Subject: Folding camera quadcopter for patrol teams

Hello,

We equip wildlife patrols and search teams. They need a folding battery quadcopter with a day camera and a thermal camera, which one person can carry to the site and have flying without tools. The cameras are its only payload. We expect to take 120 a year.

A patrol round takes 49 minutes. The aircraft must be able to hover that long on one charge and still have a tenth of the charge left. It must weigh less than 6 kg at take-off. We launch from a truck bed, so with the rotors turning it has to stay within a 1.1 m square. Folded, it goes into a case that measures 450 x 250 x 700 mm inside.

Landings are on rough, grassy ground at up to 1 m/s. The blades should stay at least 120 mm above the ground when it stands. It will be caught in showers, and it must come home through one.

The operator must be able to turn the cameras 120 degrees to each side without turning the aircraft, and to look straight down in a hover. The picture has to stay level while the aircraft banks by 35 degrees.

Our posts already have chargers for lithium-ion packs of six cells in series, with XT90 connectors. The pack must work with these, and it must be changed in the field without tools.

Please send us a proposal.

Regards,
Field equipment purchasing

**Design reasoning**

## What 49 minutes and 1 m/s ask for

I plan on 5.4 kg, so each rotor carries 5.4 × 9.81 / 4 = 13 N in hover. With 462 mm propellers the hover takes about 535 W, electronics included. A six-cell pack with 5 Ah cells, five in parallel, holds 21.6 × 25 = 540 Wh, and nine tenths of it last 486 / 535 = 0.91 h, or 54 minutes. With 22 Ah it would be 428 / 535 = 0.80 h, or 48 minutes, which is too short.

Water can short a lithium-ion pack and set it on fire, so the pack comes in a splash-proof case of about 0.1 kg. With it the pack weighs 2.3 kg, so every other piece has to be light.

For a touchdown at 1 m/s I allow 130 N on each foot. At the peak, four feet push with 520 / 5.4 = 96 N on each kilogram, about 10 g, if legs and ground yield like a spring by some 13 mm. Another load case is a rotor at full throttle on a full pack: 31 N.

## Where rotors, camera and hinges go

| Choice | Taken | Rejected, and why |
|---|---|---|
| Rotor | under the arm | Above it, the folded motors and hubs point outward: about 264 mm across, too wide for the 250 mm case. The arm would also stand in the wake. |
| Arm fold | downward, hinge below the arm | Sideways, the hinge pin carries the lift as a bending moment, and its play shows as droop. |
| Camera | ahead of the nose | Under the belly, the legs would have to be about 40 mm taller. |
| Locks | one lever for arm and leg | Two locks double the levers, the springs and the thumb work. |

The rotors stand on a 750 mm diagonal. That gives 992 mm across the discs and 68 mm between neighbours. The panned camera mount sweeps a radius of 45.5 mm and passes the front blades by 11 mm.

## Arms that lift holds open

The hinge lies 13.5 mm under the arm's axis. Lift presses the tube's end against the root block, so the latch carries only the arm's weight and shocks. The weight gives about 0.8 N m. Landing at 10 g makes that 8 N m, a sudden start doubles it, and I design the lock for 20 N m.

The catch acts 12.7 mm from the hinge, so the latch takes 20,000 / 12.7 = 1,600 N. Its catch face points at the latch's own pin, so this load doesn't turn it open. Disc springs give the hinge 1.3 N m of friction, and a released arm doesn't drop.

The arm is a 15 mm square aluminium tube with a 1 mm wall. Just past the bonded socket, lift gives 31 × 240 = 7,440 N mm on a section of 245 mm³, or 30 MPa. Stiffness matters more. The tube gives 3 × 69,000 × 1,839 / 270³ = 19 N/mm at the rotor. With about 0.23 kg there, the arm's first bending mode lies near 45 Hz, and hover turns at 56 Hz. A 20 mm tube would raise it to about 70 Hz, still below the 86 Hz of full speed, for a third more tube mass. I keep 15 mm for now, but the rotors pass through the resonance, and that stays open. The arm's swing at 45 Hz has to be worked out; if it is too large, the tube must be stiffer or the controller must skip that speed.

## Legs that lock with the arms

Each leg slopes down at 34 degrees, and the feet stand on a 419 mm square. On landing the leg bears on its block's roof and on a heel, which spares the pivot pin. At the root of the plug that is bonded into the leg tube, 130 N × 187 mm = 24.3 N m acts on a 7.8 mm square: 308 MPa. That is above the yield of 6061, so the plug is 7075-T6, which yields at about 500 MPa. The carbon tube sees about 205 MPa at the plug's end.

## Frame and heat

Two 2 mm decks clamp the four root blocks with sixteen M3 bolts. A landing foot loads the outer bolt pair with 130 × 270 / 20 = 1,755 N, or about 175 MPa in each bolt. The radio lies on the upper deck in thermal paste, and decks, blocks and arms carry its 6 W away.

## Steadying the cameras

Three direct-drive motors turn pan, roll and pitch, without gear play.

| Axis | Range each way | Demand | Motor, rated |
|---|---|---|---|
| Pan | 150° | 0.14 kg, 10 mm off axis, banked 35°: 0.008 N m | 0.03 N m |
| Roll | 45° | pitch motor against bearing side, about 9 g at 24 mm: 0.002 N m | 0.015 N m |
| Pitch | 90° | 0.07 kg, about 5 mm off balance: 0.0034 N m | 0.015 N m |

Dowels stop pan and roll. A ball bearing carries the head's far side. Four rubber dampers keep rotor vibration from the cameras.

## Making 120 a year

No plastic part justifies a mould at this number, so the shells are printed and can have bosses, seats and gutters built in. Flat and bent pieces are designed to be cut from sheet. Our shop doesn't machine carbon, so in the frame only the leg tubes, which need no holes, are carbon.

| Pieces | Material | Process |
|---|---|---|
| Shells, turret, battery tray and door, pod parts, harness saddles, feet, gimbal case and hub, camera housing | PA12 | powder printed; body shells, turret and camera housing painted |
| Decks, top plate, nose bracket, gimbal plate, motor plates | aluminium 6061-T6, 2 and 3 mm | laser-cut, anodised |
| Yaw arm, roll yoke | aluminium 5052-H32 | laser-cut, bent, anodised |
| Root cheeks, gimbal lid | aluminium 6061-T6 | milled, anodised |
| Arm socket, latch lever, leg plug | aluminium 7075-T6 | milled, hard anodised |
| Arm tube | aluminium 6061-T6 | sawn, milled, anodised |
| Deck spacers; pivot pins | aluminium 6061-T6; stainless 303 | turned |
| Nut bars | aluminium 6061-T6 | sawn, tapped |
| Latch springs | stainless 304 | coiled |
| Electronics tray | phenolic laminate | routed |
| Gaskets, door pads | closed-cell foam | laser-cut |
| Power board | FR4 | etched, soldered |

I buy motors, propellers, speed controllers, pack, radio, flight controller, cameras, range finders and leg tubes. The motor is rated for 0.38 N m and hover needs 0.30. Its peak current of 19 A is about half of what the 40 A controller allows.

## Wires through a folding joint

Each arm's harness dips through the hinge's axis, between the latch's two blades and the socket's two webs, so folding hardly changes its length. A printed saddle keeps it off the tube's cut edge. The gimbal's leads run through the hollow motor shafts. The XT90 plug at the tail is the isolator.

A shorted harness can burn before the pack's 100 A fuse blows, so each arm has a 25 A blade fuse on the power board. It carries the 19 A peak. At 50 A it blows within 5 s, in which the harness's 1.3 mm² cores warm by about 45 °C. It can let 34 A through for ten minutes, so the cores are insulated for 200 °C.

## Putting it together and opening it again

1. Bond and wire the arms, and fit motors and speed controllers.
2. Close two cheeks round each latch, arm and leg.
3. Bolt the four limbs between the decks, then fit the boards.
4. Add shells, tray and roof, and hang the gimbal from the nose.
5. Fit the propellers, and slide the pack in from behind.

Two thumb screws free the battery door. Four screws free the roof plate above the electronics.

## Check against the brief

| Target | Verdict |
|---|---|
| 49 min hover, a tenth left | met by calculation with a new pack: 54 min; to be tested. Below nine tenths of its capacity a pack falls short, so its retirement has to be planned |
| Under 6 kg | met by estimate: 5.4 kg with the splash-proof pack |
| 1.1 m square | met: 992 mm |
| Case 450 x 250 x 700 mm | met: about 385 x 210 x 610 mm, antennas straight aft |
| Blades 120 mm up | met: about 135 mm |
| Landing at 1 m/s | four feet together: 308 of about 500 MPa; to be tested. Not shown for rough ground: if two feet had to take the whole 520 N, the plug would see 616 MPa and yield, so work out the real peak on two feet and thicken plug and tube if they can't bear it |
| Showers | splash-proof pack, gaskets and a gutter under the vents; to be tested |
| 120° to each side, straight down | turning met: 150° and 90°; blades cross a level side view, see below |
| Level at 35° of bank | met: 45° |
| Six cells, XT90, pack changed without tools | cells, connector and change met; charging open: the pack has no balance lead, so ask whether the chargers need one, and add it if they do |
| Carried by one person, flying without tools | met: 5.4 kg; arms, legs and blades unfold by hand |

Weak spots, which are still open:

- The rotor discs lie at the camera's height. A level view more than about 14 degrees from the nose has blades edge-on in it, and past 140 degrees it meets the body. Either the buyer agrees to this, which I have yet to ask, or the gimbal must hang lower.
- A foot that snags and is pulled toward folding with about 80 N starts to bend the latch. Its blades must become thicker.
- The motors have only varnish and bearing shields against water. The battery bay is open to spray from below, and only the pack's own case keeps it from the cells. The bay needs a splash guard, and the motors a maker's rating for rain.
- A blown arm fuse drops the craft, but so does a shorted harness without one. If patrols fly over people, a question for the buyer, it needs a parachute.
- At 21.6 V a rotor gives 23 N instead of 31 N, so climbs weaken as the pack empties. The thrust at a tenth of the charge is yet to be calculated.

design.py (build123d, millimetres) builds the pieces and their assembly, and ends with product, the parts list, where each made piece names the folder of its shop programs. Its other words: bodies: what moves as one, the first standing still; joins: how the copies of a body hold; joints: a tree, each at 0 in the pose drawn; stops: copies that meet at the end of a range; springs: their two ends; cables: drawn only; order: each copy with the way it comes from, and how far; show: about six seconds of the product at work; yearly: how many are made in a year; spec: the ratings, loads, sizes and flows of such a product; drives: what moves each axis; tools: tool points with their payload; balances: it walks, flies, swims or balances. Part 1 of 3:

FILE: design.py
"""Raptor 10 T: a folding camera quadcopter with hanging rotors and a three-axis gimbal."""
import math
from functools import cache

from build123d import *


# ---- Layout. The craft's own z = 0 is the plane of the arms; its nose points to -y.
ARM_HEIGHT = 186
ROTOR_RADIUS = 375
ROOT_RADIUS = 95  # outer face of a root block
AZIMUTHS = (-135, -45, 45, 135)
SPINS = (1, -1, 1, -1)  # 1: anticlockwise from above
HUB_ANGLES = (-52, -130, -44, -130)
BLADE_SWINGS = ((4, 2), (6, -11), (-4, 13), (0, 0))  # how far each blade stands off its hub's line

# ---- Fits and fasteners
LEAD = 0.3  # lead-in of bores and pins
REAM_STOCK = 0.2
GLUE = 0.1  # bond line
PLAY = 0.3  # round printed pieces
M2_CLEAR, M3_CLEAR, M3_CLOSE = 2.4, 3.4, 3.2
SINK, M2_HEAD = 1.75, 4.5  # ISO 10642: depth of an M3 countersink, diameter of an M2 head
INSERT_D, INSERT_L, INSERT_HOLE = 4, 5, 7
WASHER_D, WASHER_T, DRIVER_HOLE = 7, 0.5, 8  # ISO 7089 M3
PILOT_22, PILOT_29 = 1.7, 2.3  # for thread-forming screws
PLATE_T = 2
TIE_W, TIE_T, TIE_HEAD = 2.5, 1, (5, 4.7, 3.6)  # cable ties
BEND = 3.08  # a cable's bend radius, in diameters

# ---- Fuselage
BODY_W, WALL, EDGE_R, NOSE_BEVEL = 93, 2, 1.2, 3.5
ROOF_Z, NOSE_Z = 62, 49.5
NOSE_Y, CHIN_Y, TAIL_Y = -114, -97, 102
BROW_Z, CHIN_Z = 19, 10  # the nose's overhang slopes back between these
UPPER_PROFILE = ((CHIN_Y, 0), (TAIL_Y, 0), (TAIL_Y, 48), (75, ROOF_Z), (-50, ROOF_Z), (-64, NOSE_Z), (NOSE_Y, NOSE_Z), (NOSE_Y, BROW_Z), (CHIN_Y, CHIN_Z))
JAW_Z, KEEL_Z = -26, -96
LOWER_PROFILE = ((CHIN_Y, 0), (CHIN_Y, JAW_Z), (-55, KEEL_Z), (-13, KEEL_Z), (43, -30), (TAIL_Y, -22), (TAIL_Y, 0))
INNER_W = BODY_W - 2 * WALL
STACK_SCREWS = [(x, y) for y in (-84, 78) for x in (-38, 38)]  # tie tray, shells and decks together
ROOF_SCREWS = [(x, y) for y in (-43, 64) for x in (-41.5, 41.5)]
NOSE_SCREWS = [(-40, -106), (40, -106)]
ROOF_Y, ROOF_W, ROOF_L, ROOF_R = 10.5, 90, 116, 3
ROOF_SEAT = ROOF_Z - PLATE_T  # the top plate lies flush
HATCH_W, HATCH_L, RIM_T = 66, 92, 4  # opening under the top plate
GASKET_LAND, GASKET_W, GASKET_T, GASKET_SEAT = 1.5, 3, 3, 2  # foam, squeezed by a third
ANTENNA_Y, ANTENNA_Z, SMA_D, SMA_HOLE = 70, 40.5, 6.35, 6.5
SIDE_EYE_Y, SIDE_EYE_Z = 2, 39.5
GROMMET_X, GROMMET_Z, GROMMET_HOLE, GROMMET_PANEL = -10, 29, 10, 1.5  # the hole passes the gimbal's plug
GROMMET_D, GROMMET_FLANGE, GROMMET_BORE, GROMMET_SKIN, GROMMET_PIERCED = 14, 2, 7, 0.8, 3.4
INLET_PITCH, INLET_COUNT, INLET_SIZE = 4, 12, (1.6, 8)  # slots under the nose
VENT_Y, VENT_Z, VENT_PITCH, VENT_COUNT, VENT_SIZE = 88, 55, 5, 6, (3, 2, 10)
GUTTER_W, GUTTER_FRONT, GUTTER_LIP, GUTTER_DRAIN, GUTTER_WALL = 32, (85, 49.5), 52.5, 45, 1  # under the vents
BOSS, LEDGE_W = 4.5, 12  # half an insert's boss; the lower shell's cross bars
TURRET_W, TURRET_L, TURRET_H, TURRET_R, TURRET_BEVEL = 53, 62, 53, 9, 6
TURRET_Y, TURRET_EYE_Z = 8, 17
TURRET_SCREWS, TURRET_FOOT = [(x, y) for y in (-22, 22) for x in (-19, 19)], (6, 3.5)
GNSS_Y, GNSS_SCREWS, GNSS_DROP = 3, [(0, -18), (0, 18)], 6
EYE_D, EYE_PITCH, EYE_PROUD, EYE_SCREWS = 12, 10.5, 3, 30  # range finder: lens barrels and screw spacing
EYE_W, EYE_H, EYE_DEPTH = 25, 18, 10

# ---- Frame
DECK_T, DECK_W = PLATE_T, INNER_W - 2 * PLAY
SPACER_D, SPACER_PILOT, SPACER_PILOT_L, SPACER_HOLE, SPACER_LEAD = 8, 5.8, 1.7, 6, 0.5
DECK_FRONT, DECK_REAR = CHIN_Y + WALL + PLAY, TAIL_Y - WALL - PLAY
DECK_BOLT_RADII, DECK_BOLT_Y = (26, 46), 6.2
DECK_WINDOW, TRAY_WINDOW, ROOF_WINDOW = (30, 20), (36, 20), (26, 36)
WELL_D = 34  # the arm cables rise through it
BOARD_Y, BOARD_W, BOARD_L, BOARD_R, BOARD_T, BOARD_POST = 66, 64, 64, 2, 1.6, 12
BOARD_HOLES = [(x, y) for y in (-10, 27) for x in (-28, 28)]
ARM_PORT_X = (-24, 24, 8, -8)  # in the order of the arms
XT90, XT90_L, XT90_NOSE, XT90_PITCH = (20.9, 10.4), 22, 10, 10.9  # AMASS XT90
MAIN_X, MAIN_D, MAIN_SLOPE, MAIN_HOLE = -11, 5, 35, 3.8  # the main leads slope aft from the board and out at the tail
MAIN_PADS = [(MAIN_X + s * XT90_PITCH / 2, 9) for s in (-1, 1)]  # minus, plus
MAIN_NOTCH = (20, 32)  # in the upper deck, so that the board lifts out with its leads
XT30, XT30_PINS, XT30_HOLE = (13.4, 5.4), [(4.3, -11), (-0.7, -11)], 2.3  # AMASS XT30PW 2+2: plus, minus
XT30_L, XT30_NOSE, XT30_GRIP = 13, 6, 8
FUSE, FUSE_HOLDER = (3.6, 10.9, 17), (7, 16, 9)  # mini blade fuse, its height taken from the board
ARM_FUSES = [(x, -9.5) for x in (-18, 18, 6, -6)]  # in the order of the arms
PORT_WALL, PLUG_GRIP = 0.9, 0.04
LINK_PORT, RADIO_PORT = (12, 26), (26, 3)  # JST PH, 10 and 4 pins; the second feeds radio and gimbal
TRAY_Y, TRAY_W, TRAY_L, TRAY_POST = -26.5, 58, 56, 20
TRAY_HOLES = [(x, y) for y in (-23.5, 23.5) for x in (-25, 25)]
PADS, PAD_H = [(x, y) for y in (-18, 18) for x in (-14, 14)], 5
PILOT_W, PILOT_L, PILOT_H, PLUG_PITCH = 39, 53, 16, 10  # flight controller
RADIO_Y, RADIO_W, RADIO_L, RADIO_H = -74, 60, 38, 18
RADIO_HOLES = [(-24, 0), (24, 0)]
RADIO_POWER, RADIO_DATA, RADIO_VIDEO, RADIO_COAX, RADIO_PLUG_H = (24, 10), (10, 10), (GROMMET_X, -4), (28, 0), 3

# ---- Battery bay
PACK_W, PACK_L, PACK_H, PACK_R, PACK_PLAY = 80, 185, 76, 3, 0.5  # 30 cells 21700, upright in four nested rows: 76.3 x 169.6 x 70.2, in a splash-proof case with 1.5 walls
BAY_TOP, BAY_FLOOR, BAY_REAR, BAY_BAR, BAY_BAR_W = -11.5, -93, 96, 3, 17.4
STACK_SINK = 1.3  # the stack screws' heads are sunk into the tray's bars, clear of the pack
DOOR_T, DOOR_PAD, DOOR_SQUEEZE = 2.5, 3, 1
DOOR_SCREWS, DOOR_BOSS = [(-45, -55), (45, -55)], 4
PACK_REAR = BAY_REAR - DOOR_PAD + DOOR_SQUEEZE
PACK_SOCKET_Z = -50
RAIL_Z, RAIL_END, RAIL_RAMP, RIB_X = (-34, -65), 72, 14, 20
SILL_DROP, SILL_RAMP = 3, 10  # the floor's flare at the mouth
FINGER_NOTCH, FINGER_Z = 23, -37.5
COOL_PITCH, COOL_ROW, COOL_D, COOL_AT, COOL_COUNT = 19, 14, 5, (41.5, -58), (5, 3)  # holes in the tray's sides
SILL_SLOT, SILL_AT, SILL_COUNT = (8, 3.5), (3.5, BAY_FLOOR + 6), 9
FLOOR_WINDOW, FLOOR_GRID = (24, 32), (32, 42, 2, 4)
DOOR_SLOT, DOOR_GRID, DOOR_PAD_SIZE, DOOR_PAD_X = (10, 4), (14, 0, 5, 1), (11, 40), 29

# ---- Arm root, about the block's outer face on the arm's axis
ARM, ARM_WALL = 15, 1
BLOCK_T, BLOCK_TOP, CHEEK_T = 16, 18, 10
SHANK_END, NECK_END = 21 - ROOT_RADIUS, 52 - ROOT_RADIUS
CORNER_R = 2.2  # inside corners
PIN_D, PIN_FIT, PIN_HEAD, PIN_HEAD_H, PIN_TAP = 5, 0.04, 7, 1.5, 7
PIN_L, PIN_BEVEL, PIN_SLOT = 2 * CHEEK_T - 0.2, 0.7, (1, 0.7)
HINGE, KNUCKLE_R, KNUCKLE_W = (10, -13.5), 5.5, 9.8
BUSH_D, BUSH_L, BUSH_FLANGE, BUSH_T = 7, 5, 11, 1  # oversize as sold, for an H7 bore
FORK_HALF = KNUCKLE_W / 2 + BUSH_T
TRUNNION_END, TRUNNION_TAP, TRUNNION_DRILL = 10.8, 6.1, 7
DISC, DISC_CONE, DISC_SQUEEZE, DISCS = (5.2, 10, 0.5), 0.25, 0.19, 2  # DIN 2093 A 10, nested: 650 N on each bush's flange
DISC_TOP = CHEEK_T + DISCS * DISC[2] + DISC_CONE - DISC_SQUEEZE
TIE = (-7.5, 12.5)  # cross pin above the arm, on which the latch swings
LATCH_W, LATCH_HUB, LATCH_SWING, LATCH_WAIST = 11.4, 5, 9, 1.5  # below its waist the latch is a fork, with a blade each side of the harness
LATCH_BACK, LATCH_FRONT = -14, -3  # the walls that it swings between
THUMB_X, THUMB_Z, THUMB_T = 5, 19.5, 2.7  # its pad, over the arm
ARM_CATCH, ARM_GRIP, LEG_CATCH, LEG_GRIP, CATCH_PLAY = (-4.2, -6), 2.4, (-4.7, -36.5), 3.2, 0.1  # middle and length of the faces that it props
CATCH_ROOT, TONGUE_END = 1.6, 3  # the relief behind the arm's catch, and the depth of the tongues' ends
SPRING_D, SPRING_WIRE, SPRING_COILS, SPRING_FREE, SPRING_L, SPRING_PLAY = 4, 0.5, 8, 13, 10, 0.3  # 6 N at the pad
SPRING_Z, SPRING_FLOOR, SEAT_R = 3.8, TIE[0] - LATCH_HUB - SPRING_L, 1.1
SOCKET, SOCKET_L, NOTCH_END = ARM - 2 * ARM_WALL - 2 * GLUE, 40, 20.5
HOLLOW, DUCT, DUCT_TOP = 6.3, 5, 0  # pocket and cable way in the cheeks
LANE, LANE_TOP = 4.6, 1.4  # the harness dips through the hinge's axis, between the socket's two webs
SADDLE_NOSE, SADDLE_END, SADDLE_TOP = 19.6, 26.5, -3.2
ARM_FOLD, LEG_FOLD = 90, 70
LAMP_X, LAMP_D, LAMP_H = 25.5, 9, 3.5
LAMP_LEAD_X, LAMP_HOLE = 28, 2

# ---- Leg
LEG, LEG_WALL, LEG_SLOPE, LEG_L = 10, 1, 34, 240
LEG_PIVOT, LEG_REACH, LEG_ROOF, LEG_HEEL = (3, -40.5), 9.5, 10.5, 8.5
HEEL_R, LEG_SHOULDER, LEG_PLUG_L = 10, 13, 53
LEG_WASHER, WAVE_T, WAVE_GAP = (5.3, 10, 1), 0.5, 0.7  # wave washers, 1.1 high when free, press nylon ones on the leg: 0.3 N m of friction against 0.04 N m of weight
LEG_FORK = LEG / 2 + LEG_WASHER[2] + WAVE_GAP
FOOT_RADIUS, FOOT_D, FOOT_H, FOOT_RIDGE, FOOT_RIBS = 296, 30, 9, 13.5, (0, 3, 6)

# ---- Pod, about the rotor's axis on the arm's axis
POD, POD_IN, POD_OUT, POD_CAP = 18, -51, 50, 3.5
COVER_TOP, COVER_TOE, COVER_WALL, COVER_SKIRT = 20.5, -70, 1.6, 1
NECK_START, NECK_WALL, NECK_BELLY = -95, 1, 11.5
HOOK_L, HOOK_W, HOOK_T = 2.5, 8, 1.4  # on the neck, for the cover's inner end
POD_SCREWS, COVER_SCREW = (27, 36), 45
POD_HOLES = [s * x for s in (-1, 1) for x in (*POD_SCREWS, COVER_SCREW)]
CABLE_SLOT, PHASE_SLOT, PHASE_Y = (-31, 18, 12), (-63, 9, 4), -4.4  # middle, length, width
NUT_BAR = (27, 12, 6.5)  # it hides the screws' tips from the leads
MOTOR_PLATE_T, MOTOR_PLATE_D, MOTOR_PCD, SHAFT_CLEAR = 3, 34, 25, 10
MOTOR_D, MOTOR_H, HUB_SCREWS = 44.5, 21, 12
ESC_X, ESC_L, ESC_W, ESC_H, ESC_PAD = 8, 45, 13, 7, 0.5
HARNESS_D, PHASE_D, HARNESS_LANE, PHASE_LANE, LEAD_Z = 4, 3, 2.3, -3, 11.5  # the leads as they reach the speed controller
GUIDE_WALL, COMB_T, COMB_TOP = 0.8, 2, 15.5
COMB_X = CABLE_SLOT[0] + CABLE_SLOT[1] / 2
POD_X = ROTOR_RADIUS - ROOT_RADIUS
ARM_L = POD_X + POD_OUT
MOTOR_Z = -ARM / 2 - MOTOR_PLATE_T
BLADE_PIVOT, BLADE_Z, BLADE_ROOT_T, BLADE_FOLD = 20, -7, 5, 85
# Blade sections: radius, leading edge y and z, trailing edge y and z, thickness
BLADE_ROWS = ((24, 6.8, 0, -6.8, 0, 4.4), (32, 10, 0.8, -12.5, -1.8, 4.6), (46, 11.5, 2, -21.5, -6.5, 4.4), (62, 12, 3, -28.5, -10, 4.2), (82, 12.5, 3.4, -32, -9.8, 3.8), (102, 13, 3.6, -31.5, -7, 3.4),
              (124, 13, 3.8, -26, -4, 3), (150, 13, 4, -19.5, -1.4, 2.5), (178, 12.5, 4.2, -14.5, 0.6, 2.1), (202, 12, 4, -11, 1.2, 1.8), (224, 11.5, 3.6, -9.5, 1.3, 1.6))
WINGLET_ROWS = ((226.5, 7, 2, -9.8, 0.2, 2.4), (228.5, 0.5, -1.8, -10.5, -2.8, 3), (231, -4, -8, -11, -8.5, 1.8))

# ---- Gimbal, about the point where its axes cross
GIMBAL_Y, GIMBAL_Z = -152, -39
YAW_RANGE, ROLL_RANGE, PITCH_RANGE = 150, 45, 90
DAMPERS, DAMPER_H, DAMPER_HOLE = [(x, y) for y in (-16, 16) for x in (-32, 32)], 12, 6
BRACKET_SIDE = ((37, -32, 14), (46, 18, 20), (46, 60, 10))  # the nose bracket's right edge: x, y and corner radius
BRACKET_EYE = ((8, 51, 2), (9.5, 38, 4), (28, 37, 4), (38, 51, 2))
BRACKET_WINDOW, BRACKET_HOLES, CROSS_SLOT_Y, CROSS_SLOT, SIDE_SLOT = (38, 32), (46, 42), 31, (34, 4), (15, 5)
CASE_W, CASE_BOTTOM, CASE_SEAM, CASE_BEVEL, CASE_ROOF = 45, 55, 65.5, 4, 2
CASE_TOP = NOSE_Z - DAMPER_H - PLATE_T - GIMBAL_Z
CASE_SCREWS, CASE_BOSS = [(x, y) for y in (-17.5, 17.5) for x in (-17.5, 17.5)], 3.2
CARD_Z, CARD_T, CARD_SCREWS = CASE_BOTTOM + 7, 1.2, [(-16, 0), (16, 0)]
CARD_FRONT, CARD_REAR = -20.7, 18.6  # the card slides forward into the USB opening
CHIP_X, CHIP, CHIP_PAD = -8, (8, 12, 1.5), 1  # the video encoder and its thermal pad
USB, STATUS_D = (9, 3.2, 6.5), 2  # USB-C receptacle; status lamp
GH, GH_X, GH_DEPTH, GH_PLUG = (10, 4.2), 8, 4, (8.6, 6.4, 3.6)  # JST GH, 6 pins
GRID_PITCH, GRID_PIN, GRID_H, GRID_COUNT = 4, 2, 5, (8, 7)  # cooling pins on the lid
YAW_MOTOR, TILT_MOTOR, YAW_SINK, YAW_WALL = (26, 13), (23, 9), 3, 1.1  # diameter, height; the yaw motor's seat is sunk into the case
GIMBAL_PCD, GIMBAL_BORE, GIMBAL_TAP, GIMBAL_GRIP = 14, 5, 3, 2.3
GROOVE_W, STATOR_LEAD, BRIDGE = 3.4, 6, 4  # the gimbal's leads are bedded in silicone in this slot, and pass over the bridge that ties its sides
HEAD_W, HEAD_H, HEAD_FRONT, HEAD_REAR, HEAD_R, HEAD_WALL, LID_T = 39, 57, -23, 25, 25, 1.6, 1.8
DAY_Z, DAY_D, HEAT_Z, HEAT_D, HEAT_LENS, HOOD = 12, 10, -10.5, 24, 15, 5
DAY_CORE, HEAT_CORE, IMU = (18, 16, 17), (21, 26, 21), (20, 3, 16)
DAY_AT, HEAT_AT, IMU_AT = (0, -13, DAY_Z), (0, -4.8, HEAT_Z), (0, 14, 0)
LID_SCREWS = ((-18.5, 24), (-5, -25), (18, 14))
YOKE_T, YOKE_BACK, YOKE_H = 2.5, 29.5, 17
STRUT_T, STRUT_W, STRUT_LEAN, SHEET_BEND = 3, 16, 18, 4  # the yaw arm sweeps R45.5, 11 mm short of the front blades
IDLER_GAP, IDLER, IDLER_RINGS, IDLER_BOSS = 1, (3, 10, 4), (5.2, 8.2), 7.6  # bearing 623 on a screw
YOKE_HALF = HEAD_W / 2 + TILT_MOTOR[1]
STRUT_Y = YOKE_BACK + YOKE_T + TILT_MOTOR[1]
STRUT_TOP = CASE_BOTTOM + YAW_SINK - YAW_MOTOR[1]  # the arm's underside clears the head's corners, R40.5, in every pose
STOP_D, STOP_HOLE, STOP_TAB = 2, 2.05, 8  # dowels in the yaw arm end the pan and the roll
YAW_STOP_R, YAW_STOP_ANGLE, YAW_STOP_L, YAW_LUG = 16, 72, 12, (13.6, 18, 3.5)
ROLL_STOP_R, ROLL_STOP_L = (YOKE_H + STOP_D) / 2 / math.cos(math.radians(ROLL_RANGE)), 14

# ---- Antennas
ELBOW_X, WHIP_L, WHIP_RISE, WHIP_SPLAY = 82, 130, 3.5, (0, 11)

UP, DOWN = (Align.CENTER, Align.CENTER, Align.MIN), (Align.CENTER, Align.CENTER, Align.MAX)
CUT = Mode.SUBTRACT


# ======== Sketches and features that many pieces share
def outline(*corners):
    """A polygon; a corner given as (x, y, r) is rounded."""
    with BuildSketch() as sketch:
        Polygon(*[c[:2] for c in corners], align=None)
        for x, y, r in [c for c in corners if len(c) == 3]:
            fillet(sketch.vertices().sort_by_distance((x, y, 0))[0], r)
    return sketch.sketch


def prism(sketch, plane, start, end, mode=Mode.ADD):
    """Extrudes a sketch between two offsets from a plane."""
    extrude(plane.offset(start) * sketch, amount=end - start, dir=plane.z_dir, mode=mode)


def turned(*corners, mode=Mode.ADD):
    """Revolves an (r, z) outline about z."""
    revolve(Plane.XZ * outline(*corners), Axis.Z, mode=mode)


def block(x, y, z, mode=Mode.ADD):
    """A box between three pairs of limits."""
    with Locations((min(x), min(y), min(z))):
        Box(abs(x[1] - x[0]), abs(y[1] - y[0]), abs(z[1] - z[0]), align=Align.MIN, mode=mode)


def bore(places, d, depth, lead=LEAD):
    """Holes with a lead-in, down the -z of each place."""
    with Locations(*places):
        Cylinder(d / 2, depth, align=DOWN, mode=CUT)
        if lead:
            Cone(d / 2, d / 2 + lead, lead, align=DOWN, mode=CUT)


def facing(at, normal, x_dir=None):
    return Location(Plane(at, x_dir=x_dir, z_dir=normal))


def polar(r, angle):
    return r * math.cos(math.radians(angle)), r * math.sin(math.radians(angle))


def shifted(points, dy):
    return [(x, y + dy) for x, y in points]


def on_leg(along, above, fold=0):
    """A point of the root's side view, given along and above the leg from its pivot."""
    (ux, uz), (nx, nz) = polar(along, -LEG_SLOPE - fold), polar(above, 90 - LEG_SLOPE - fold)
    return LEG_PIVOT[0] + ux + nx, LEG_PIVOT[1] + uz + nz


def on_catch(middle, along, lift=0):
    """A point on a face that the latch props. The face is square to the latch's pin, so that no load turns the latch."""
    x, z, _ = (Vector(TIE) - Vector(middle)).normalized()
    return middle[0] + along * z + lift * x, middle[1] - along * x + lift * z


def pocket(x0, x1, z0, z1):
    return outline(*[(x, z, CORNER_R) for x, z in ((x0, z0), (x1, z0), (x1, z1), (x0, z1))])


def eye_sketch(play=0):
    with BuildSketch() as sketch:
        with GridLocations(EYE_PITCH, 0, 2, 1):
            Circle(EYE_D / 2 + play)
    return sketch.sketch


def eye_seat():
    with BuildSketch() as sketch:
        RectangleRounded(EYE_SCREWS + 5, EYE_H + 2, 2)
    return sketch.sketch


def main_lead_z(y):
    """Height of the main leads on their slope."""
    knee = DECK_TOP + BOARD_POST - BEND * MAIN_D * math.tan(math.radians(45 - MAIN_SLOPE / 2))
    return knee - (y - BOARD_Y - MAIN_PADS[0][1]) * math.tan(math.radians(MAIN_SLOPE))


def shank_ways():
    """Notches where the four root blocks pass the shells' seam."""
    with PolarLocations(ROOT_RADIUS - 2 * BLOCK_T, len(AZIMUTHS), AZIMUTHS[0]):
        Box(2 * BLOCK_T, ARM + 2 * PLAY, ARM + 2 * PLAY, mode=CUT)


SIDE = Plane.XZ  # an arm's side view; offsets from it run along -y
DECK_TOP = ARM / 2 + DECK_T
BOARD_TOP = DECK_TOP + BOARD_POST + BOARD_T
DECK_BOLTS = [tuple(Vector(r, s * DECK_BOLT_Y).rotate(Axis.Z, a))[:2] for a in AZIMUTHS for r in DECK_BOLT_RADII for s in (-1, 1)]
MOTOR_HOLES = [polar(MOTOR_PCD / 2, 45 + 90 * k) for k in range(4)]
YAW_STOP = polar(YAW_STOP_R, YAW_STOP_ANGLE)
GIMBAL_HOLES = [polar(GIMBAL_PCD / 2, 60 + 120 * k) for k in range(3)]  # leave +x free for the leads


# ======== Fuselage
def nose_plan(inset):
    """The upper shell from above, with the nose's bevelled corners."""
    half, front, bevel = BODY_W / 2 - inset, NOSE_Y + inset, NOSE_BEVEL - 0.6 * inset
    right = [(half - bevel, front), (half, front + bevel), (half, TAIL_Y)]
    return outline(*right, *[(-x, y) for x, y in reversed(right)])


def make_upper_shell():
    half, inner = BODY_W / 2, INNER_W / 2
    with BuildSketch() as room:
        add(outline((CHIN_Y, -2 * WALL), (TAIL_Y, -2 * WALL), *UPPER_PROFILE[2:]))
        offset(amount=-WALL, kind=Kind.INTERSECTION)
    with BuildPart() as shell:
        prism(outline(*UPPER_PROFILE), Plane.YZ, -half, half)
        fillet([e for e in shell.edges() if e.center().Z > 1], EDGE_R)
        prism(nose_plan(0), Plane.XY, 0, ROOF_Z, Mode.INTERSECT)
        with BuildPart(mode=CUT):
            prism(room.sketch, Plane.YZ, -inner, inner)
            prism(nose_plan(WALL), Plane.XY, 0, ROOF_Z, Mode.INTERSECT)
        # roof: rim, the top plate's recess, hatch and gasket seat
        block((-inner, inner), (ROOF_Y - ROOF_L / 2 - WALL, ROOF_Y + ROOF_L / 2 + WALL), (ROOF_SEAT - RIM_T, ROOF_Z - WALL))
        with BuildSketch(Plane.XY.offset(ROOF_Z)), Locations((0, ROOF_Y)):
            RectangleRounded(ROOF_W + 2 * PLAY, ROOF_L + 2 * PLAY, ROOF_R + PLAY)
        extrude(amount=-PLATE_T, mode=CUT)
        with BuildSketch(Plane.XY.offset(ROOF_SEAT)), Locations((0, ROOF_Y)):
            RectangleRounded(HATCH_W, HATCH_L, 5)
        extrude(amount=-RIM_T, mode=CUT)
        prism(Pos(0, ROOF_Y) * roof_band(PLAY), Plane.XY, ROOF_SEAT - GASKET_SEAT, ROOF_SEAT, CUT)
        # insert bosses
        tops = [(x, y, ROOF_SEAT) for x, y in ROOF_SCREWS] + [(x, y, NOSE_Z) for x, y in NOSE_SCREWS]
        for x, y, z in tops:
            block((x - math.copysign(BOSS, x), math.copysign(inner, x)), (y - BOSS, y + BOSS + 1.5), (z - INSERT_HOLE - WALL, z - WALL))
        bore(tops, INSERT_D, INSERT_HOLE)
        for x, y in STACK_SCREWS:
            block((x - math.copysign(BOSS, x), math.copysign(inner, x)), (y - BOSS, y + BOSS), (DECK_TOP, DECK_TOP + INSERT_HOLE + STACK_SINK + WALL))
        bore([facing((x, y, DECK_TOP), (0, 0, -1)) for x, y in STACK_SCREWS], INSERT_D, INSERT_HOLE + STACK_SINK)
        # flanks: range finder seats and SMA bulkhead holes
        for s in (-1, 1):
            flank = Plane((s * half, SIDE_EYE_Y, SIDE_EYE_Z), x_dir=(0, s, 0), z_dir=(s, 0, 0))
            prism(eye_seat(), flank, -EYE_PROUD, -WALL)
            prism(eye_sketch(PLAY / 2), flank, -EYE_PROUD, 0, CUT)
            bore([facing((s * half, ANTENNA_Y, ANTENNA_Z), (s, 0, 0))], SMA_HOLE, WALL, 0)
        # nose: grommet seat, and air inlets under the overhang
        bore([facing((GROMMET_X, NOSE_Y, GROMMET_Z), (0, -1, 0))], GROMMET_HOLE, WALL, 0)
        bore([facing((GROMMET_X, NOSE_Y + WALL, GROMMET_Z), (0, 1, 0))], GROMMET_D + 2, WALL - GROMMET_PANEL, 0)
        with BuildSketch(Plane.XY.offset(CHIN_Z)), Locations((0, (NOSE_Y + CHIN_Y) / 2)), GridLocations(INLET_PITCH, 0, INLET_COUNT, 1):
            SlotOverall(*reversed(INLET_SIZE), rotation=90)
        extrude(amount=BROW_Z - CHIN_Z + WALL, mode=CUT)
        # tail: vents in the slope
        with Locations((0, VENT_Y, VENT_Z)), GridLocations(VENT_PITCH, 0, VENT_COUNT, 1):
            Box(*VENT_SIZE, mode=CUT)
        # a gutter under them leads rain out at the tail, past the power board
        (front, floor), back = GUTTER_FRONT, TAIL_Y - WALL
        with BuildSketch(mode=Mode.PRIVATE) as gutter:
            add(outline((front - GUTTER_WALL, floor - GUTTER_WALL), (back, GUTTER_DRAIN - GUTTER_WALL), (back, ROOF_Z), (front, ROOF_Z), (front, GUTTER_LIP), (front - GUTTER_WALL, GUTTER_LIP)))
            add(room.sketch, mode=Mode.INTERSECT)
        prism(gutter.sketch, Plane.YZ, -GUTTER_W / 2 - GUTTER_WALL, GUTTER_W / 2 + GUTTER_WALL)
        prism(outline((front, floor), (back, GUTTER_DRAIN), (back, ROOF_Z), (front, ROOF_Z)) & room.sketch, Plane.YZ, -GUTTER_W / 2, GUTTER_W / 2, CUT)
        block((-3, 3), (back, TAIL_Y), (GUTTER_DRAIN, GUTTER_DRAIN + 1.2), CUT)
        shank_ways()
    return shell.part


def make_lower_shell():
    half, inner = BODY_W / 2, INNER_W / 2
    with BuildPart() as shell:
        prism(outline(*LOWER_PROFILE), Plane.YZ, -half, half)
        fillet([e for e in shell.edges() if e.center().Z < -1 and abs(e.center().X) > inner], EDGE_R)
        block((-inner, inner), (CHIN_Y + WALL, TAIL_Y - WALL), (KEEL_Z, 0), CUT)
        block((-inner, inner), (CHIN_Y, 0), (KEEL_Z, JAW_Z), CUT)
        block((-inner, inner), (0, TAIL_Y), (KEEL_Z, -DECK_TOP), CUT)
        # ledges between the lower deck and the battery tray
        for y in {y for _, y in STACK_SCREWS}:
            block((-inner, inner), (y - LEDGE_W / 2, y + LEDGE_W / 2), (BAY_TOP, -DECK_TOP))
        bore([facing((x, y, BAY_TOP), (0, 0, -1)) for x, y in STACK_SCREWS], M3_CLEAR, -DECK_TOP - BAY_TOP, 2 * LEAD)
        # notches for the main leads
        with BuildSketch(Plane.XZ.offset(-TAIL_Y)), Locations(*[(x, 0) for x, _ in MAIN_PADS]):
            SlotCenterToCenter(2 * (2 * PLAY - main_lead_z(TAIL_Y)), MAIN_D + 2 * PLAY, rotation=90)
        extrude(amount=WALL, mode=CUT)
        shank_ways()
    return shell.part


def make_battery_tray():
    half, guide, bottom = DECK_W / 2, PACK_W / 2 + PACK_PLAY, BAY_FLOOR - WALL
    side, ceiling, pack_top = half - WALL, BAY_TOP - BAY_BAR, BAY_FLOOR + PACK_H + PACK_PLAY
    with BuildPart() as tray:
        block((-half, half), (DECK_FRONT, BAY_REAR), (bottom, BAY_TOP))
        fillet([e for e in tray.edges() if e.center().Z < BAY_TOP - 1 and e.center().Y < BAY_REAR - 1], 3)
        block((-side, side), (DECK_FRONT + WALL, BAY_REAR), (BAY_FLOOR, BAY_TOP), CUT)
        # front panel with a sunk field
        with BuildSketch(Plane.XZ.offset(-DECK_FRONT)), Locations((0, (bottom + JAW_Z) / 2)):
            RectangleRounded(DECK_W - 10, JAW_Z - bottom - 8, 4)
        extrude(amount=-0.6, mode=CUT)
        # hanging bars, with ramped ribs that hold the pack down
        for y in {y for _, y in STACK_SCREWS}:
            front, rear = y - BAY_BAR_W / 2, y + BAY_BAR_W / 2
            block((-side, side), (front, rear), (ceiling, BAY_TOP))
            for x in (-RIB_X, RIB_X):
                prism(outline((front, ceiling), (front, pack_top), (y, pack_top), (rear, ceiling)), Plane.YZ, x - WALL / 2, x + WALL / 2)
        bore([facing((x, y, ceiling), (0, 0, -1)) for x, y in STACK_SCREWS], M3_CLEAR, BAY_BAR)
        # ramped guide rails and end stops
        for s in (-1, 1):
            for z in RAIL_Z:
                prism(outline((s * side, DECK_FRONT + WALL), (s * guide, DECK_FRONT + WALL), (s * guide, RAIL_END - RAIL_RAMP), (s * side, RAIL_END)), Plane.XY, z - WALL / 2, z + WALL / 2)
            block((s * RIB_X - WALL / 2, s * RIB_X + WALL / 2), (DECK_FRONT + WALL, PACK_REAR - PACK_L), (BAY_FLOOR, ceiling))
        bore([(x, y, ceiling + STACK_SINK) for x, y in STACK_SCREWS], DRIVER_HOLE, ceiling + STACK_SINK - bottom, 0)  # the screws' way in
        # the mouth: flared sill, chamfered door bosses and a notch for a finger in each side
        ramp = BAY_REAR - SILL_RAMP
        prism(outline((ramp, bottom), (BAY_REAR, bottom - SILL_DROP), (BAY_REAR, bottom)), Plane.YZ, -side, side)
        for s in (-1, 1):
            prism(outline((ramp, bottom), (BAY_REAR, bottom - SILL_DROP), (BAY_REAR, BAY_FLOOR + WALL), (ramp, BAY_FLOOR + WALL)), Plane.YZ, s * side, s * half)
        prism(outline((ramp, BAY_FLOOR), (BAY_REAR, BAY_FLOOR - SILL_DROP), (BAY_REAR, BAY_FLOOR)), Plane.YZ, -side, side, CUT)
        doors = [facing((x, BAY_REAR, z), (0, 1, 0)) for x, z in DOOR_SCREWS]
        with BuildPart() as bosses:
            with Locations(*doors):
                Cylinder(DOOR_BOSS, INSERT_HOLE + WALL, align=DOWN)
            chamfer(bosses.edges().group_by(Axis.Y)[-1], 0.9)
        bore(doors, INSERT_D, INSERT_HOLE)
        with BuildSketch(Plane.YZ), Locations((BAY_REAR, FINGER_Z)):
            RectangleRounded(2 * FINGER_NOTCH, FINGER_NOTCH, FINGER_NOTCH / 4)
        extrude(amount=half, both=True, mode=CUT)
        # cooling holes in the sides and windows in the floor
        with BuildSketch(Plane.YZ):
            with Locations(SILL_AT), GridLocations(COOL_PITCH, 0, SILL_COUNT, 1):
                SlotOverall(*SILL_SLOT)
            with Locations(COOL_AT), GridLocations(COOL_PITCH, COOL_ROW, *COOL_COUNT):
                Circle(COOL_D / 2)
        extrude(amount=half, both=True, mode=CUT)
        with BuildSketch(Plane.XY.offset(BAY_FLOOR)), GridLocations(*FLOOR_GRID):
            RectangleRounded(*FLOOR_WINDOW, 5)
        extrude(amount=-WALL, mode=CUT)
    return tray.part


def make_battery_door():
    half, bottom = DECK_W / 2, BAY_FLOOR - WALL
    with BuildPart() as door:
        with BuildSketch(Plane.XZ):
            add(outline((-half, bottom, 3), (half, bottom, 3), (half, BAY_TOP, 3), (-half, BAY_TOP, 3)))
            with Locations(*DOOR_SCREWS):
                Circle(DOOR_BOSS)
                Circle(M3_CLEAR / 2, mode=CUT)
            with Locations((MAIN_X, PACK_SOCKET_Z)):
                RectangleRounded(XT90[0] + 2, XT90[1] + 2, 1.5, mode=CUT)  # for the main plug
            with Locations((0, bottom + 11)), GridLocations(*DOOR_GRID):
                SlotOverall(*DOOR_SLOT, mode=CUT)
        extrude(amount=-DOOR_T)
        for s in (-1, 1):  # pilots that enter the tray
            block((s * (PACK_W / 2 + PACK_PLAY), s * (half - WALL - PLAY)), (-3, 0), (BAY_FLOOR + PLAY, BAY_FLOOR + 12))
    return door.part


def make_door_pad():
    with BuildPart() as pad:
        with BuildSketch():
            RectangleRounded(*DOOR_PAD_SIZE, 4)
        extrude(amount=DOOR_PAD)
    return pad.part


def band(w, l, r, inner, outer):
    """The strip between two offsets of a rounded rectangle."""
    with BuildSketch() as sketch:
        for grow, mode in ((outer, Mode.ADD), (inner, CUT)):
            RectangleRounded(w + 2 * grow, l + 2 * grow, r + grow, mode=mode)
    return sketch.sketch


def roof_band(play=0):
    return band(HATCH_W, HATCH_L, 5, GASKET_LAND - play, GASKET_LAND + GASKET_W + play)


def turret_band(play=0):
    return band(TURRET_W, TURRET_L, TURRET_R, -GASKET_LAND - GASKET_W - play, play - GASKET_LAND)


def make_roof_gasket():
    with BuildPart() as gasket:
        extrude(roof_band(), amount=GASKET_T)
    return gasket.part


def make_turret_gasket():
    with BuildPart() as gasket:
        extrude(turret_band(), amount=GASKET_T)
    return gasket.part


def make_turret():
    with BuildPart() as turret:
        for inset, mode in ((0, Mode.ADD), (WALL, CUT)):
            with BuildPart(mode=mode) as cup:
                with BuildSketch():
                    RectangleRounded(TURRET_W - 2 * inset, TURRET_L - 2 * inset, TURRET_R - inset)
                extrude(amount=TURRET_H - inset)
                chamfer(cup.edges().group_by(Axis.Z)[-1], TURRET_BEVEL - 0.6 * inset)
                if not inset:
                    fillet([e for e in cup.edges() if e.bounding_box().size.Z < 0.01 and e.center().Z > 1], 2)
        # foot with the gasket's seat and four bosses
        extrude(band(TURRET_W, TURRET_L, TURRET_R, -TURRET_FOOT[0], -WALL), amount=TURRET_FOOT[1])
        with Locations(*TURRET_SCREWS):
            Cylinder(3.6, 11.5, align=UP)
        extrude(turret_band(PLAY), amount=GASKET_SEAT, mode=CUT)
        bore([facing((x, y, 0), (0, 0, -1)) for x, y in TURRET_SCREWS], PILOT_29, 10)
        seats = [(x, y, TURRET_H - WALL - GNSS_DROP) for x, y in shifted(GNSS_SCREWS, GNSS_Y)]
        with Locations(*seats):
            Cylinder(2.8, GNSS_DROP, align=UP)
        bore([facing(p, (0, 0, -1)) for p in seats], PILOT_22, GNSS_DROP)
        front = Plane((0, -TURRET_L / 2, TURRET_EYE_Z), x_dir=(1, 0, 0), z_dir=(0, -1, 0))
        prism(eye_seat(), front, -EYE_PROUD, -WALL)
        prism(eye_sketch(PLAY / 2), front, -EYE_PROUD, 0, CUT)
        bore([front.location * Pos(s * EYE_SCREWS / 2, 0) for s in (-1, 1)], M2_CLEAR, EYE_PROUD, 0)
    return turret.part


def make_top_plate():
    with BuildPart() as plate:
        with BuildSketch():
            RectangleRounded(ROOF_W, ROOF_L, ROOF_R)
            with Locations(*shifted(ROOF_SCREWS, -ROOF_Y), *shifted(TURRET_SCREWS, TURRET_Y - ROOF_Y)):
                Circle(M3_CLOSE / 2, mode=CUT)
            with Locations((0, TURRET_Y - ROOF_Y)):
                RectangleRounded(*ROOF_WINDOW, 5, mode=CUT)  # for the turret's leads
        extrude(amount=PLATE_T)
    return plate.part


def make_nose_bracket():
    """About the gimbal's yaw axis."""
    with BuildPart() as plate:
        with BuildSketch():
            add(outline(*[(-x, y, r) for x, y, r in reversed(BRACKET_SIDE)], *BRACKET_SIDE))
            RectangleRounded(*BRACKET_WINDOW, 2, mode=CUT)
            for s in (-1, 1):
                add(outline(*[(s * x, y, r) for x, y, r in BRACKET_EYE]), mode=CUT)
            with Locations((0, CROSS_SLOT_Y)):
                SlotOverall(*CROSS_SLOT, mode=CUT)
            with GridLocations(2 * DAMPERS[-1][0], 0, 2, 1):
                SlotOverall(*SIDE_SLOT, rotation=90, mode=CUT)
            with GridLocations(*BRACKET_HOLES, 2, 2):
                Circle(M3_CLOSE / 2, mode=CUT)
            with Locations(*shifted(NOSE_SCREWS, -GIMBAL_Y)):
                Circle(M3_CLOSE / 2, mode=CUT)
            with Locations(*DAMPERS):
                Circle(DAMPER_HOLE / 2, mode=CUT)
        extrude(amount=PLATE_T)
    return plate.part


def make_gimbal_plate():
    w, l, waist = DAMPERS[-1][0] + 7, CASE_W / 2 + 0.5, CASE_W / 2 + 3
    right = [(w, -l, 6), (w, -9, 3), (waist, -4, 2), (waist, 4, 2), (w, 9, 3), (w, l, 6)]
    with BuildPart() as plate:
        with BuildSketch():
            add(outline(*right, *[(-x, -y, r) for x, y, r in right]))
            with Locations(*DAMPERS):
                Circle(DAMPER_HOLE / 2, mode=CUT)
            with Locations(*CASE_SCREWS):
                Circle(M2_CLEAR / 2, mode=CUT)
            RectangleRounded(*[GRID_PITCH * count - 1 for count in GRID_COUNT], 1, mode=CUT)  # for the lid's cooling pins
        extrude(amount=PLATE_T)
    return plate.part


def deck_sketch(holes):
    with BuildSketch() as sketch:
        with Locations((0, (DECK_FRONT + DECK_REAR) / 2)):
            RectangleRounded(DECK_W, DECK_REAR - DECK_FRONT, 3)
        with Locations(*DECK_BOLTS, *holes):
            Circle(M3_CLOSE / 2, mode=CUT)
        with Locations(*STACK_SCREWS):
            Circle(SPACER_HOLE / 2, mode=CUT)
    return sketch.sketch


def make_lower_deck():
    with BuildPart() as deck:
        with BuildSketch():
            add(deck_sketch([]))
            with Locations((0, RADIO_Y), (0, -RADIO_Y)):
                SlotOverall(*DECK_WINDOW, mode=CUT)
            with Locations(*shifted(RADIO_HOLES, RADIO_Y)):
                Circle(DRIVER_HOLE / 2, mode=CUT)  # to reach the radio's screws
        extrude(amount=DECK_T)
    return deck.part


def make_upper_deck():
    """The radio lies on it in thermal paste: decks, root blocks and arms are its heat sink."""
    with BuildPart() as deck:
        with BuildSketch():
            add(deck_sketch(shifted(BOARD_HOLES, BOARD_Y) + shifted(TRAY_HOLES, TRAY_Y) + shifted(RADIO_HOLES, RADIO_Y)))
            Circle(WELL_D / 2, mode=CUT)
            with Locations((MAIN_X, DECK_REAR)):
                RectangleRounded(MAIN_NOTCH[0], 2 * MAIN_NOTCH[1], 4, mode=CUT)
        extrude(amount=DECK_T)
    return deck.part


def spacer_profile():
    """(r, z) from the middle to one end: body, shoulder, and the pilot that enters a deck."""
    r, end = SPACER_PILOT / 2, ARM / 2 + SPACER_PILOT_L
    return (SPACER_D / 2, ARM / 2), (r, ARM / 2), (r, end - LEAD), (r - LEAD, end)


def make_deck_spacer():
    end = spacer_profile()[-1][1]
    with BuildPart() as spacer:
        turned((0, -end), *[(r, -z) for r, z in reversed(spacer_profile())], *spacer_profile(), (0, end))
        bore([(0, 0, end), facing((0, 0, -end), (0, 0, -1))], M3_CLEAR, 2 * end, SPACER_LEAD)
    return spacer.part


def make_electronics_tray():  # laminate
    with BuildPart() as tray:
        with BuildSketch():
            RectangleRounded(TRAY_W, TRAY_L, 4)
            RectangleRounded(*TRAY_WINDOW, 5, mode=CUT)
            with Locations(*TRAY_HOLES):
                Circle(M3_CLOSE / 2, mode=CUT)
        extrude(amount=PLATE_T)
    return tray.part


def make_power_board():
    with BuildPart() as board:
        with BuildSketch():
            RectangleRounded(BOARD_W, BOARD_L, BOARD_R)
            with Locations(*BOARD_HOLES):
                Circle(M3_CLOSE / 2, mode=CUT)
            with Locations(*MAIN_PADS):
                Circle(MAIN_HOLE / 2, mode=CUT)
            with Locations(*[(port - x, -BOARD_L / 2 - y) for port in ARM_PORT_X for x, y in XT30_PINS]):
                Circle(XT30_HOLE / 2, mode=CUT)
        extrude(amount=BOARD_T)
    return board.part


# ======== Arm root: two cheeks close round the arm's hinge, the leg's pivot and one latch, which locks both open
def cheek_outline():
    hx, hz = HINGE
    rest = hx - hz - ARM / 2  # the folded arm's underside lies here
    slope = math.tan(math.radians(LEG_SLOPE))
    (rx, rz), (bx, bz) = on_leg(LEG_REACH, LEG_ROOF), on_leg(LEG_REACH, -LEG_HEEL)
    with BuildSketch() as sketch:
        add(outline((SHANK_END, -ARM / 2), (-BLOCK_T, -ARM / 2, CORNER_R), (-BLOCK_T, bz + (bx + BLOCK_T) * slope), (bx, bz),
                    (rest, rz - (rx - rest) / slope), (rest, rz + (rx - rest) * slope), (0, rz + rx * slope, CORNER_R),
                    (0, hz - KNUCKLE_R - 3, CORNER_R), (hx + KNUCKLE_R, hz - KNUCKLE_R, KNUCKLE_R - 0.2), (hx + KNUCKLE_R, hz + KNUCKLE_R, KNUCKLE_R - 0.2),
                    (hx - KNUCKLE_R, hz + KNUCKLE_R, 2), (0, hz + 1, CORNER_R), (0, BLOCK_TOP), (-BLOCK_T, BLOCK_TOP), (-BLOCK_T, ARM / 2, CORNER_R), (SHANK_END, ARM / 2)))
    return sketch.sketch


def cheek_pockets():
    """The pockets in a cheek's inner face, each with its depth; those at the rim run out past it."""
    (hx, hz), (px, pz), room = HINGE, LEG_PIVOT, 0.4
    with BuildSketch() as tongue:
        with Locations(HINGE):
            Circle(math.dist(HINGE, on_catch(ARM_CATCH, -ARM_GRIP / 2)) + room)
        add(pocket(LATCH_FRONT - 4, hx, hz - 4, BLOCK_TOP), mode=Mode.INTERSECT)
        fillet([v for v in tongue.vertices() if v.Y > hz], CORNER_R)
    with BuildSketch() as leg:
        add(outline(LEG_PIVOT, on_leg(0, -LEG / 2, LEG_FOLD), on_leg(18, -LEG / 2, LEG_FOLD), on_leg(22, -10), on_leg(22, LEG / 2), on_leg(0, LEG / 2)))
        with Locations(LEG_PIVOT):
            Circle(LEG / 2 + PLAY)
    # In a landing the leg bears on the fork's roof and its heel on this pocket's floor, which spares the pin
    heel = outline(*[(*corner, CORNER_R) for corner in (on_leg(3, -LEG / 2), (px + 3, pz), (px + 3, pz + HEEL_R + room), (LATCH_FRONT - 4, pz + HEEL_R + room), on_leg(-HEEL_R - 6, -LEG / 2))])
    seat = SPRING_D / 2 + SPRING_PLAY
    with BuildSketch() as spring, Locations((SPRING_FLOOR, SPRING_Z)):
        SlotOverall(2 * seat + SEAT_R, 2 * SEAT_R, rotation=90, align=(Align.CENTER, Align.MAX))  # a relief leaves the floor flat
        with Locations((SEAT_R, 0)):
            Rectangle(SPRING_L, 2 * seat, align=(Align.MIN, Align.CENTER))
        fillet(spring.vertices().group_by(Axis.X)[-1], SEAT_R)
    return {
        "latch room": (pocket(LATCH_BACK, LATCH_FRONT, LEG_CATCH[1] - 2, BLOCK_TOP + 6), FORK_HALF),
        "thumb notch": (pocket(TIE[0], THUMB_X, TIE[1] - 1, BLOCK_TOP + 6), FORK_HALF),
        "tongue room": (tongue.sketch, FORK_HALF),
        "heel room": (heel, FORK_HALF),
        "hinge fork": (pocket(0, 22, hz - 12, hz + 12), FORK_HALF),
        "leg fork": (leg.sketch, LEG_FORK),
        "neck hollow": (pocket(NECK_END + 2, SPRING_FLOOR - 2, -HOLLOW, HOLLOW), HOLLOW),
        "cable groove": (pocket(SHANK_END - 6, NECK_END + 8, -DUCT / 2, DUCT / 2), DUCT / 2),
        "cable duct": (pocket(SPRING_FLOOR - 8, TIE[0], -HOLLOW, DUCT_TOP), DUCT / 2),
        "spring seat": (spring.sketch, seat),
    }

def cheek_bores():
    """Place, diameter and the depth of the mouth: for the latch's pin, the hinge's bush and the leg's pin."""
    return (TIE, PIN_D, FORK_HALF), (HINGE, BUSH_D, FORK_HALF), (LEG_PIVOT, PIN_D, LEG_FORK)


def make_spring_cheek():
    """The half of a root block on +y, in which latch, spring, arm and leg are laid."""
    with BuildPart() as half:
        prism(cheek_outline(), SIDE, -CHEEK_T, 0)
        block((NECK_END, -BLOCK_T), (ARM / 2, CHEEK_T), (-BLOCK_TOP, BLOCK_TOP), CUT)
        for sketch, depth in cheek_pockets().values():
            prism(sketch, SIDE, -depth, 0, CUT)
        bore([(r - ROOT_RADIUS, DECK_BOLT_Y, ARM / 2) for r in DECK_BOLT_RADII], M3_CLOSE, ARM, 0)
        for (x, z), d, y in cheek_bores():
            bore([facing((x, y, z), (0, -1, 0)), facing((x, CHEEK_T, z), (0, 1, 0))], d, CHEEK_T - y)
    return half.part


def make_button_cheek():
    """The other half, on which the pins' button-head screws bear."""
    with BuildPart() as half:
        add(make_spring_cheek())
        mirror(about=Plane.XZ, mode=Mode.REPLACE)
    return half.part


def socket_outline():
    """Plug, knuckle and latch tongue from the side."""
    (hx, hz), half, tip = HINGE, SOCKET / 2, on_catch(ARM_CATCH, -ARM_GRIP / 2)
    root, (dx, dz) = on_catch(ARM_CATCH, -ARM_CATCH[0])[1], polar(KNUCKLE_R, 236)
    with BuildSketch() as sketch:
        add(outline((0, half), (0, root, CORNER_R), tip, (tip[0], tip[1] - TONGUE_END, 1), (hx + dx, hz + dz), (hx + KNUCKLE_R, hz), (hx + KNUCKLE_R, -half, CORNER_R),
                    (SOCKET_L - 1, -half), (SOCKET_L, 0.6 - half), (SOCKET_L, half - 0.6), (SOCKET_L - 1, half)))
        with Locations(HINGE):
            Circle(KNUCKLE_R)
    return sketch.sketch


def make_arm_socket():
    half, below = SOCKET / 2, HINGE[1] - 2 * KNUCKLE_R
    ends = [facing((HINGE[0], s * TRUNNION_END, HINGE[1]), (0, s, 0)) for s in (-1, 1)]
    with BuildPart() as socket:
        prism(socket_outline(), SIDE, -half, half)
        for s in (-1, 1):
            block((-BLOCK_T, 0), (s * KNUCKLE_W / 2, s * half), (below, half), CUT)
            block((0, SOCKET_L), (s * KNUCKLE_W / 2, s * half), (below, -half), CUT)
        with Locations(*ends):
            Cylinder((PIN_D - PIN_FIT) / 2, TRUNNION_END - KNUCKLE_W / 2, align=DOWN)
        chamfer([e for e in socket.edges() if abs(e.center().Y) > TRUNNION_END - LEAD], LEAD)
        bore(ends, 3, TRUNNION_TAP, 0)
        bore(ends, 2.5, TRUNNION_DRILL, 0)
        block((-BLOCK_T, SOCKET_L), (-LANE / 2, LANE / 2), (below, LANE_TOP), CUT)
    return socket.part


def make_harness_saddle():
    """Keeps the harness off the tube's edge, and sends its bow down between the socket's webs."""
    floor, half = ARM_WALL - ARM / 2, LANE / 2 - 1.5 * GLUE
    with BuildPart() as saddle:
        prism(outline((SADDLE_NOSE, -ARM / 2), (NOTCH_END, -ARM / 2), (NOTCH_END, floor), (SADDLE_END, floor), (SADDLE_END, SADDLE_TOP, 1), (SADDLE_NOSE + 3, SADDLE_TOP, 5), (SADDLE_NOSE, SADDLE_TOP - 3, 2)),
              SIDE, -half, half)
    return saddle.part


def make_pivot_pin():
    r, length = (PIN_D - PIN_FIT) / 2, PIN_L
    with BuildPart() as pin:
        turned((0, -length), (r - 0.2, -length), (r, 0.2 - length), (r, 0), (PIN_HEAD / 2, 0), (PIN_HEAD / 2, PIN_HEAD_H - PIN_BEVEL), (PIN_HEAD / 2 - PIN_BEVEL, PIN_HEAD_H), (0, PIN_HEAD_H))
        bore([facing((0, 0, -length), (0, 0, -1))], 3, PIN_TAP, 0)
        bore([facing((0, 0, -length), (0, 0, -1))], 2.5, PIN_TAP + 2, 0)
        with Locations((0, 0, PIN_HEAD_H)):
            Box(2 * PIN_HEAD, *PIN_SLOT, align=DOWN, mode=CUT)  # slot that holds it while its screw is tightened
    return pin.part


def latch_outline():
    """From the side. The arm's tongue and the leg's heel each push its front aside as they open, and it springs back over them."""
    (tx, tz), swing = TIE, math.radians(LATCH_SWING)
    tail, lean = tx - LATCH_HUB, math.tan(swing)
    spine = tx + (LATCH_BACK - tx) / math.cos(swing)  # its back lies flat on the room's wall when the pad is pressed
    heel = on_catch(LEG_CATCH, -LEG_GRIP / 2, CATCH_PLAY)[1]
    return outline((tail, BLOCK_TOP, 1.5), (tail, tz - (tail - spine) / lean), (spine + (tz - heel) * lean, heel), on_catch(LEG_CATCH, LEG_GRIP / 2, CATCH_PLAY),
                   (*on_catch(ARM_CATCH, -ARM_GRIP / 2 - CATCH_ROOT - CATCH_PLAY, CATCH_PLAY), CATCH_ROOT), on_catch(ARM_CATCH, ARM_GRIP / 2, CATCH_PLAY), (LATCH_FRONT, LATCH_WAIST),
                   (LATCH_FRONT, tz + 2, CORNER_R), (THUMB_X, THUMB_Z - THUMB_T, 1), (THUMB_X, THUMB_Z, 1), (LATCH_FRONT, BLOCK_TOP, 6))


def make_latch_lever():
    half = LATCH_W / 2
    with BuildPart() as lever:
        prism(latch_outline(), SIDE, -half, half)
        block((-BLOCK_T, 0), (-LANE / 2, LANE / 2), (LEG_PIVOT[1], LATCH_WAIST), CUT)
        bore([facing((TIE[0], s * half, TIE[1]), (0, s, 0)) for s in (-1, 1)], PIN_D, LATCH_W)
    return lever.part


def make_latch_spring():
    with BuildPart() as spring:
        Cylinder(SPRING_D / 2, SPRING_L, align=UP)
        Cylinder(SPRING_D / 2 - SPRING_WIRE, SPRING_L, align=UP, mode=CUT)
    return spring.part


# ======== Tubes and legs
def square_tube(size, wall, start, end):
    with BuildSketch() as section:
        RectangleRounded(size, size, wall)
        Rectangle(size - 2 * wall, size - 2 * wall, mode=CUT)
    prism(section.sketch, Plane.YZ, start, end)


def tube_windows():
    """The arm tube's openings: the knuckle's notch and the motor leads' slot below, the speed controller's slot above."""
    with BuildSketch() as below:
        RectangleRounded(2 * NOTCH_END, KNUCKLE_W + 2 * GLUE, 1.6)
        with Locations((POD_X + PHASE_SLOT[0], PHASE_Y)):
            SlotOverall(*PHASE_SLOT[1:])
    with BuildSketch() as above, Locations((POD_X + CABLE_SLOT[0], 0)):
        RectangleRounded(*CABLE_SLOT[1:], CORNER_R)
    return below.sketch, above.sketch


def make_arm_tube():
    below, above = tube_windows()
    with BuildPart() as tube:
        square_tube(ARM, ARM_WALL, 0, ARM_L)
        bore([(POD_X + x, 0, 0) for x in POD_HOLES], M3_CLEAR, ARM, 0)
        bore([(POD_X + COVER_SCREW, 0, ARM)], M3_CLEAR, ARM, 0)
        bore([(LAMP_LEAD_X, 0, 0)], LAMP_HOLE, ARM, 0)
        prism(below, Plane.XY, -ARM, 0, CUT)
        prism(above, Plane.XY, 0, ARM, CUT)
    return tube.part


def make_leg_tube():
    with BuildPart() as tube:
        square_tube(LEG, LEG_WALL, LEG_SHOULDER, LEG_L)
    return tube.part


def leg_plug_outline():
    """From the side, along the leg: the heel that the latch props, the hub, and the spigot that is bonded into the tube."""
    half, spigot = LEG / 2, LEG / 2 - LEG_WALL - GLUE
    neck = [(LEG_SHOULDER - 3, half), (LEG_SHOULDER - 0.8, spigot, 3), (LEG_PLUG_L - 1, spigot), (LEG_PLUG_L, spigot - 0.6)]
    catch = [tuple((Vector(on_catch(LEG_CATCH, along)) - Vector(LEG_PIVOT)).rotate(Axis.Z, LEG_SLOPE))[:2] for along in (-HEEL_R, LEG_PIVOT[0] - LEG_CATCH[0])]
    with BuildSketch() as sketch:
        Circle(HEEL_R)
        add(outline((0, -half), (0, 0), catch[1], catch[0], (catch[0][0], -half)), mode=Mode.INTERSECT)
        Circle(half)
        fillet(sketch.vertices().sort_by_distance((*polar(half, 155), 0))[0], CORNER_R)
        add(outline((0, half), (0, -half), *[(x, -z, *r) for x, z, *r in neck], *reversed(neck)))
    return sketch.sketch


def make_leg_plug():
    half, spigot = LEG / 2, LEG / 2 - LEG_WALL - GLUE
    with BuildPart() as plug:
        prism(leg_plug_outline(), SIDE, -half, half)
        for s in (-1, 1):
            block((LEG_SHOULDER, LEG_PLUG_L), (s * spigot, s * half), (-half, half), CUT)
        bore([facing((0, s * half, 0), (0, s, 0)) for s in (-1, 1)], PIN_D, LEG)
    return plug.part


def make_foot():
    """Its sole lies on z = 0, and the leg comes in from -x."""
    r, slope = FOOT_D / 2, math.tan(math.radians(LEG_SLOPE))
    pivot = (ROOT_RADIUS + LEG_PIVOT[0] - FOOT_RADIUS, 0, ARM_HEIGHT + LEG_PIVOT[1])
    leg = Plane(pivot, x_dir=(0, 1, 0), z_dir=(1, 0, -slope))
    ridge = lambda x: pivot[2] - (x - pivot[0]) * slope + (LEG / 2 + 2.5) / math.cos(math.radians(LEG_SLOPE))
    with BuildPart() as foot:
        Cylinder(r, FOOT_H, align=UP)
        fillet(foot.edges().filter_by(GeomType.CIRCLE), 1.5)
        with BuildSketch(Plane.XY.offset(FOOT_H - 1)):
            Circle(r - 1.6)
        with BuildSketch(Plane.XY.offset(FOOT_H + 11)), Locations((-7, 0)):
            Circle(FOOT_RIDGE / 2 - 0.2)
        loft()
        with BuildPart() as wedge:
            prism(outline((0.8 - r, 4), (r - 3, 4), (r - 3, ridge(r - 3) - 3), (3.5 - r, ridge(3.5 - r) + 1.5), (0.8 - r, ridge(0.8 - r))), SIDE, -FOOT_RIDGE / 2, FOOT_RIDGE / 2)
            fillet([e for e in wedge.edges() if e.center().Z > 5 and abs(e.center().Y) > 1], 1)
        with Locations(*[facing((x, 0, ridge(x) - 1.1 - x / 5), (0, 1, 0)) for x in FOOT_RIBS]):
            Cylinder(1.3, 7)  # grip ribs
        side = LEG / 2 + 1.5 * GLUE
        prism(outline((-side, -side), (side, -side), (side, side), (-side, side)), leg, LEG_L - 40, LEG_L, CUT)
    return foot.part


# ======== Pod
def make_pod_neck():
    inner = ARM / 2 + 1.5 * GLUE
    half = inner + NECK_WALL
    with BuildPart() as neck:
        for x, bottom in ((NECK_START, half), (NECK_START + 14, half), (POD_IN - 10, NECK_BELLY), (POD_IN, NECK_BELLY)):
            with BuildSketch(Plane.YZ.offset(x)), Locations((0, (half - bottom) / 2)):
                RectangleRounded(2 * half, half + bottom, 2)
        loft(ruled=True)
        with BuildSketch(Plane.YZ.offset(NECK_START)):
            RectangleRounded(2 * inner, 2 * inner, 1)
        extrude(amount=POD_IN - NECK_START, mode=CUT)
        block((PHASE_SLOT[0] - PHASE_SLOT[1] / 2, POD_IN), (PHASE_Y - 2, PHASE_Y + 2), (-POD, 0), CUT)  # way of the motor leads
        mouth = half + HOOK_T + PLAY  # hook
        prism(outline((POD_IN - 2 * HOOK_L, half), (POD_IN - HOOK_L, half), (POD_IN - HOOK_L, mouth), (POD_IN - 1, mouth), (POD_IN, mouth + 0.5), (POD_IN, mouth + HOOK_T), (POD_IN - 2 * HOOK_L, mouth + HOOK_T)),
              SIDE, -HOOK_W / 2, HOOK_W / 2)
    return neck.part
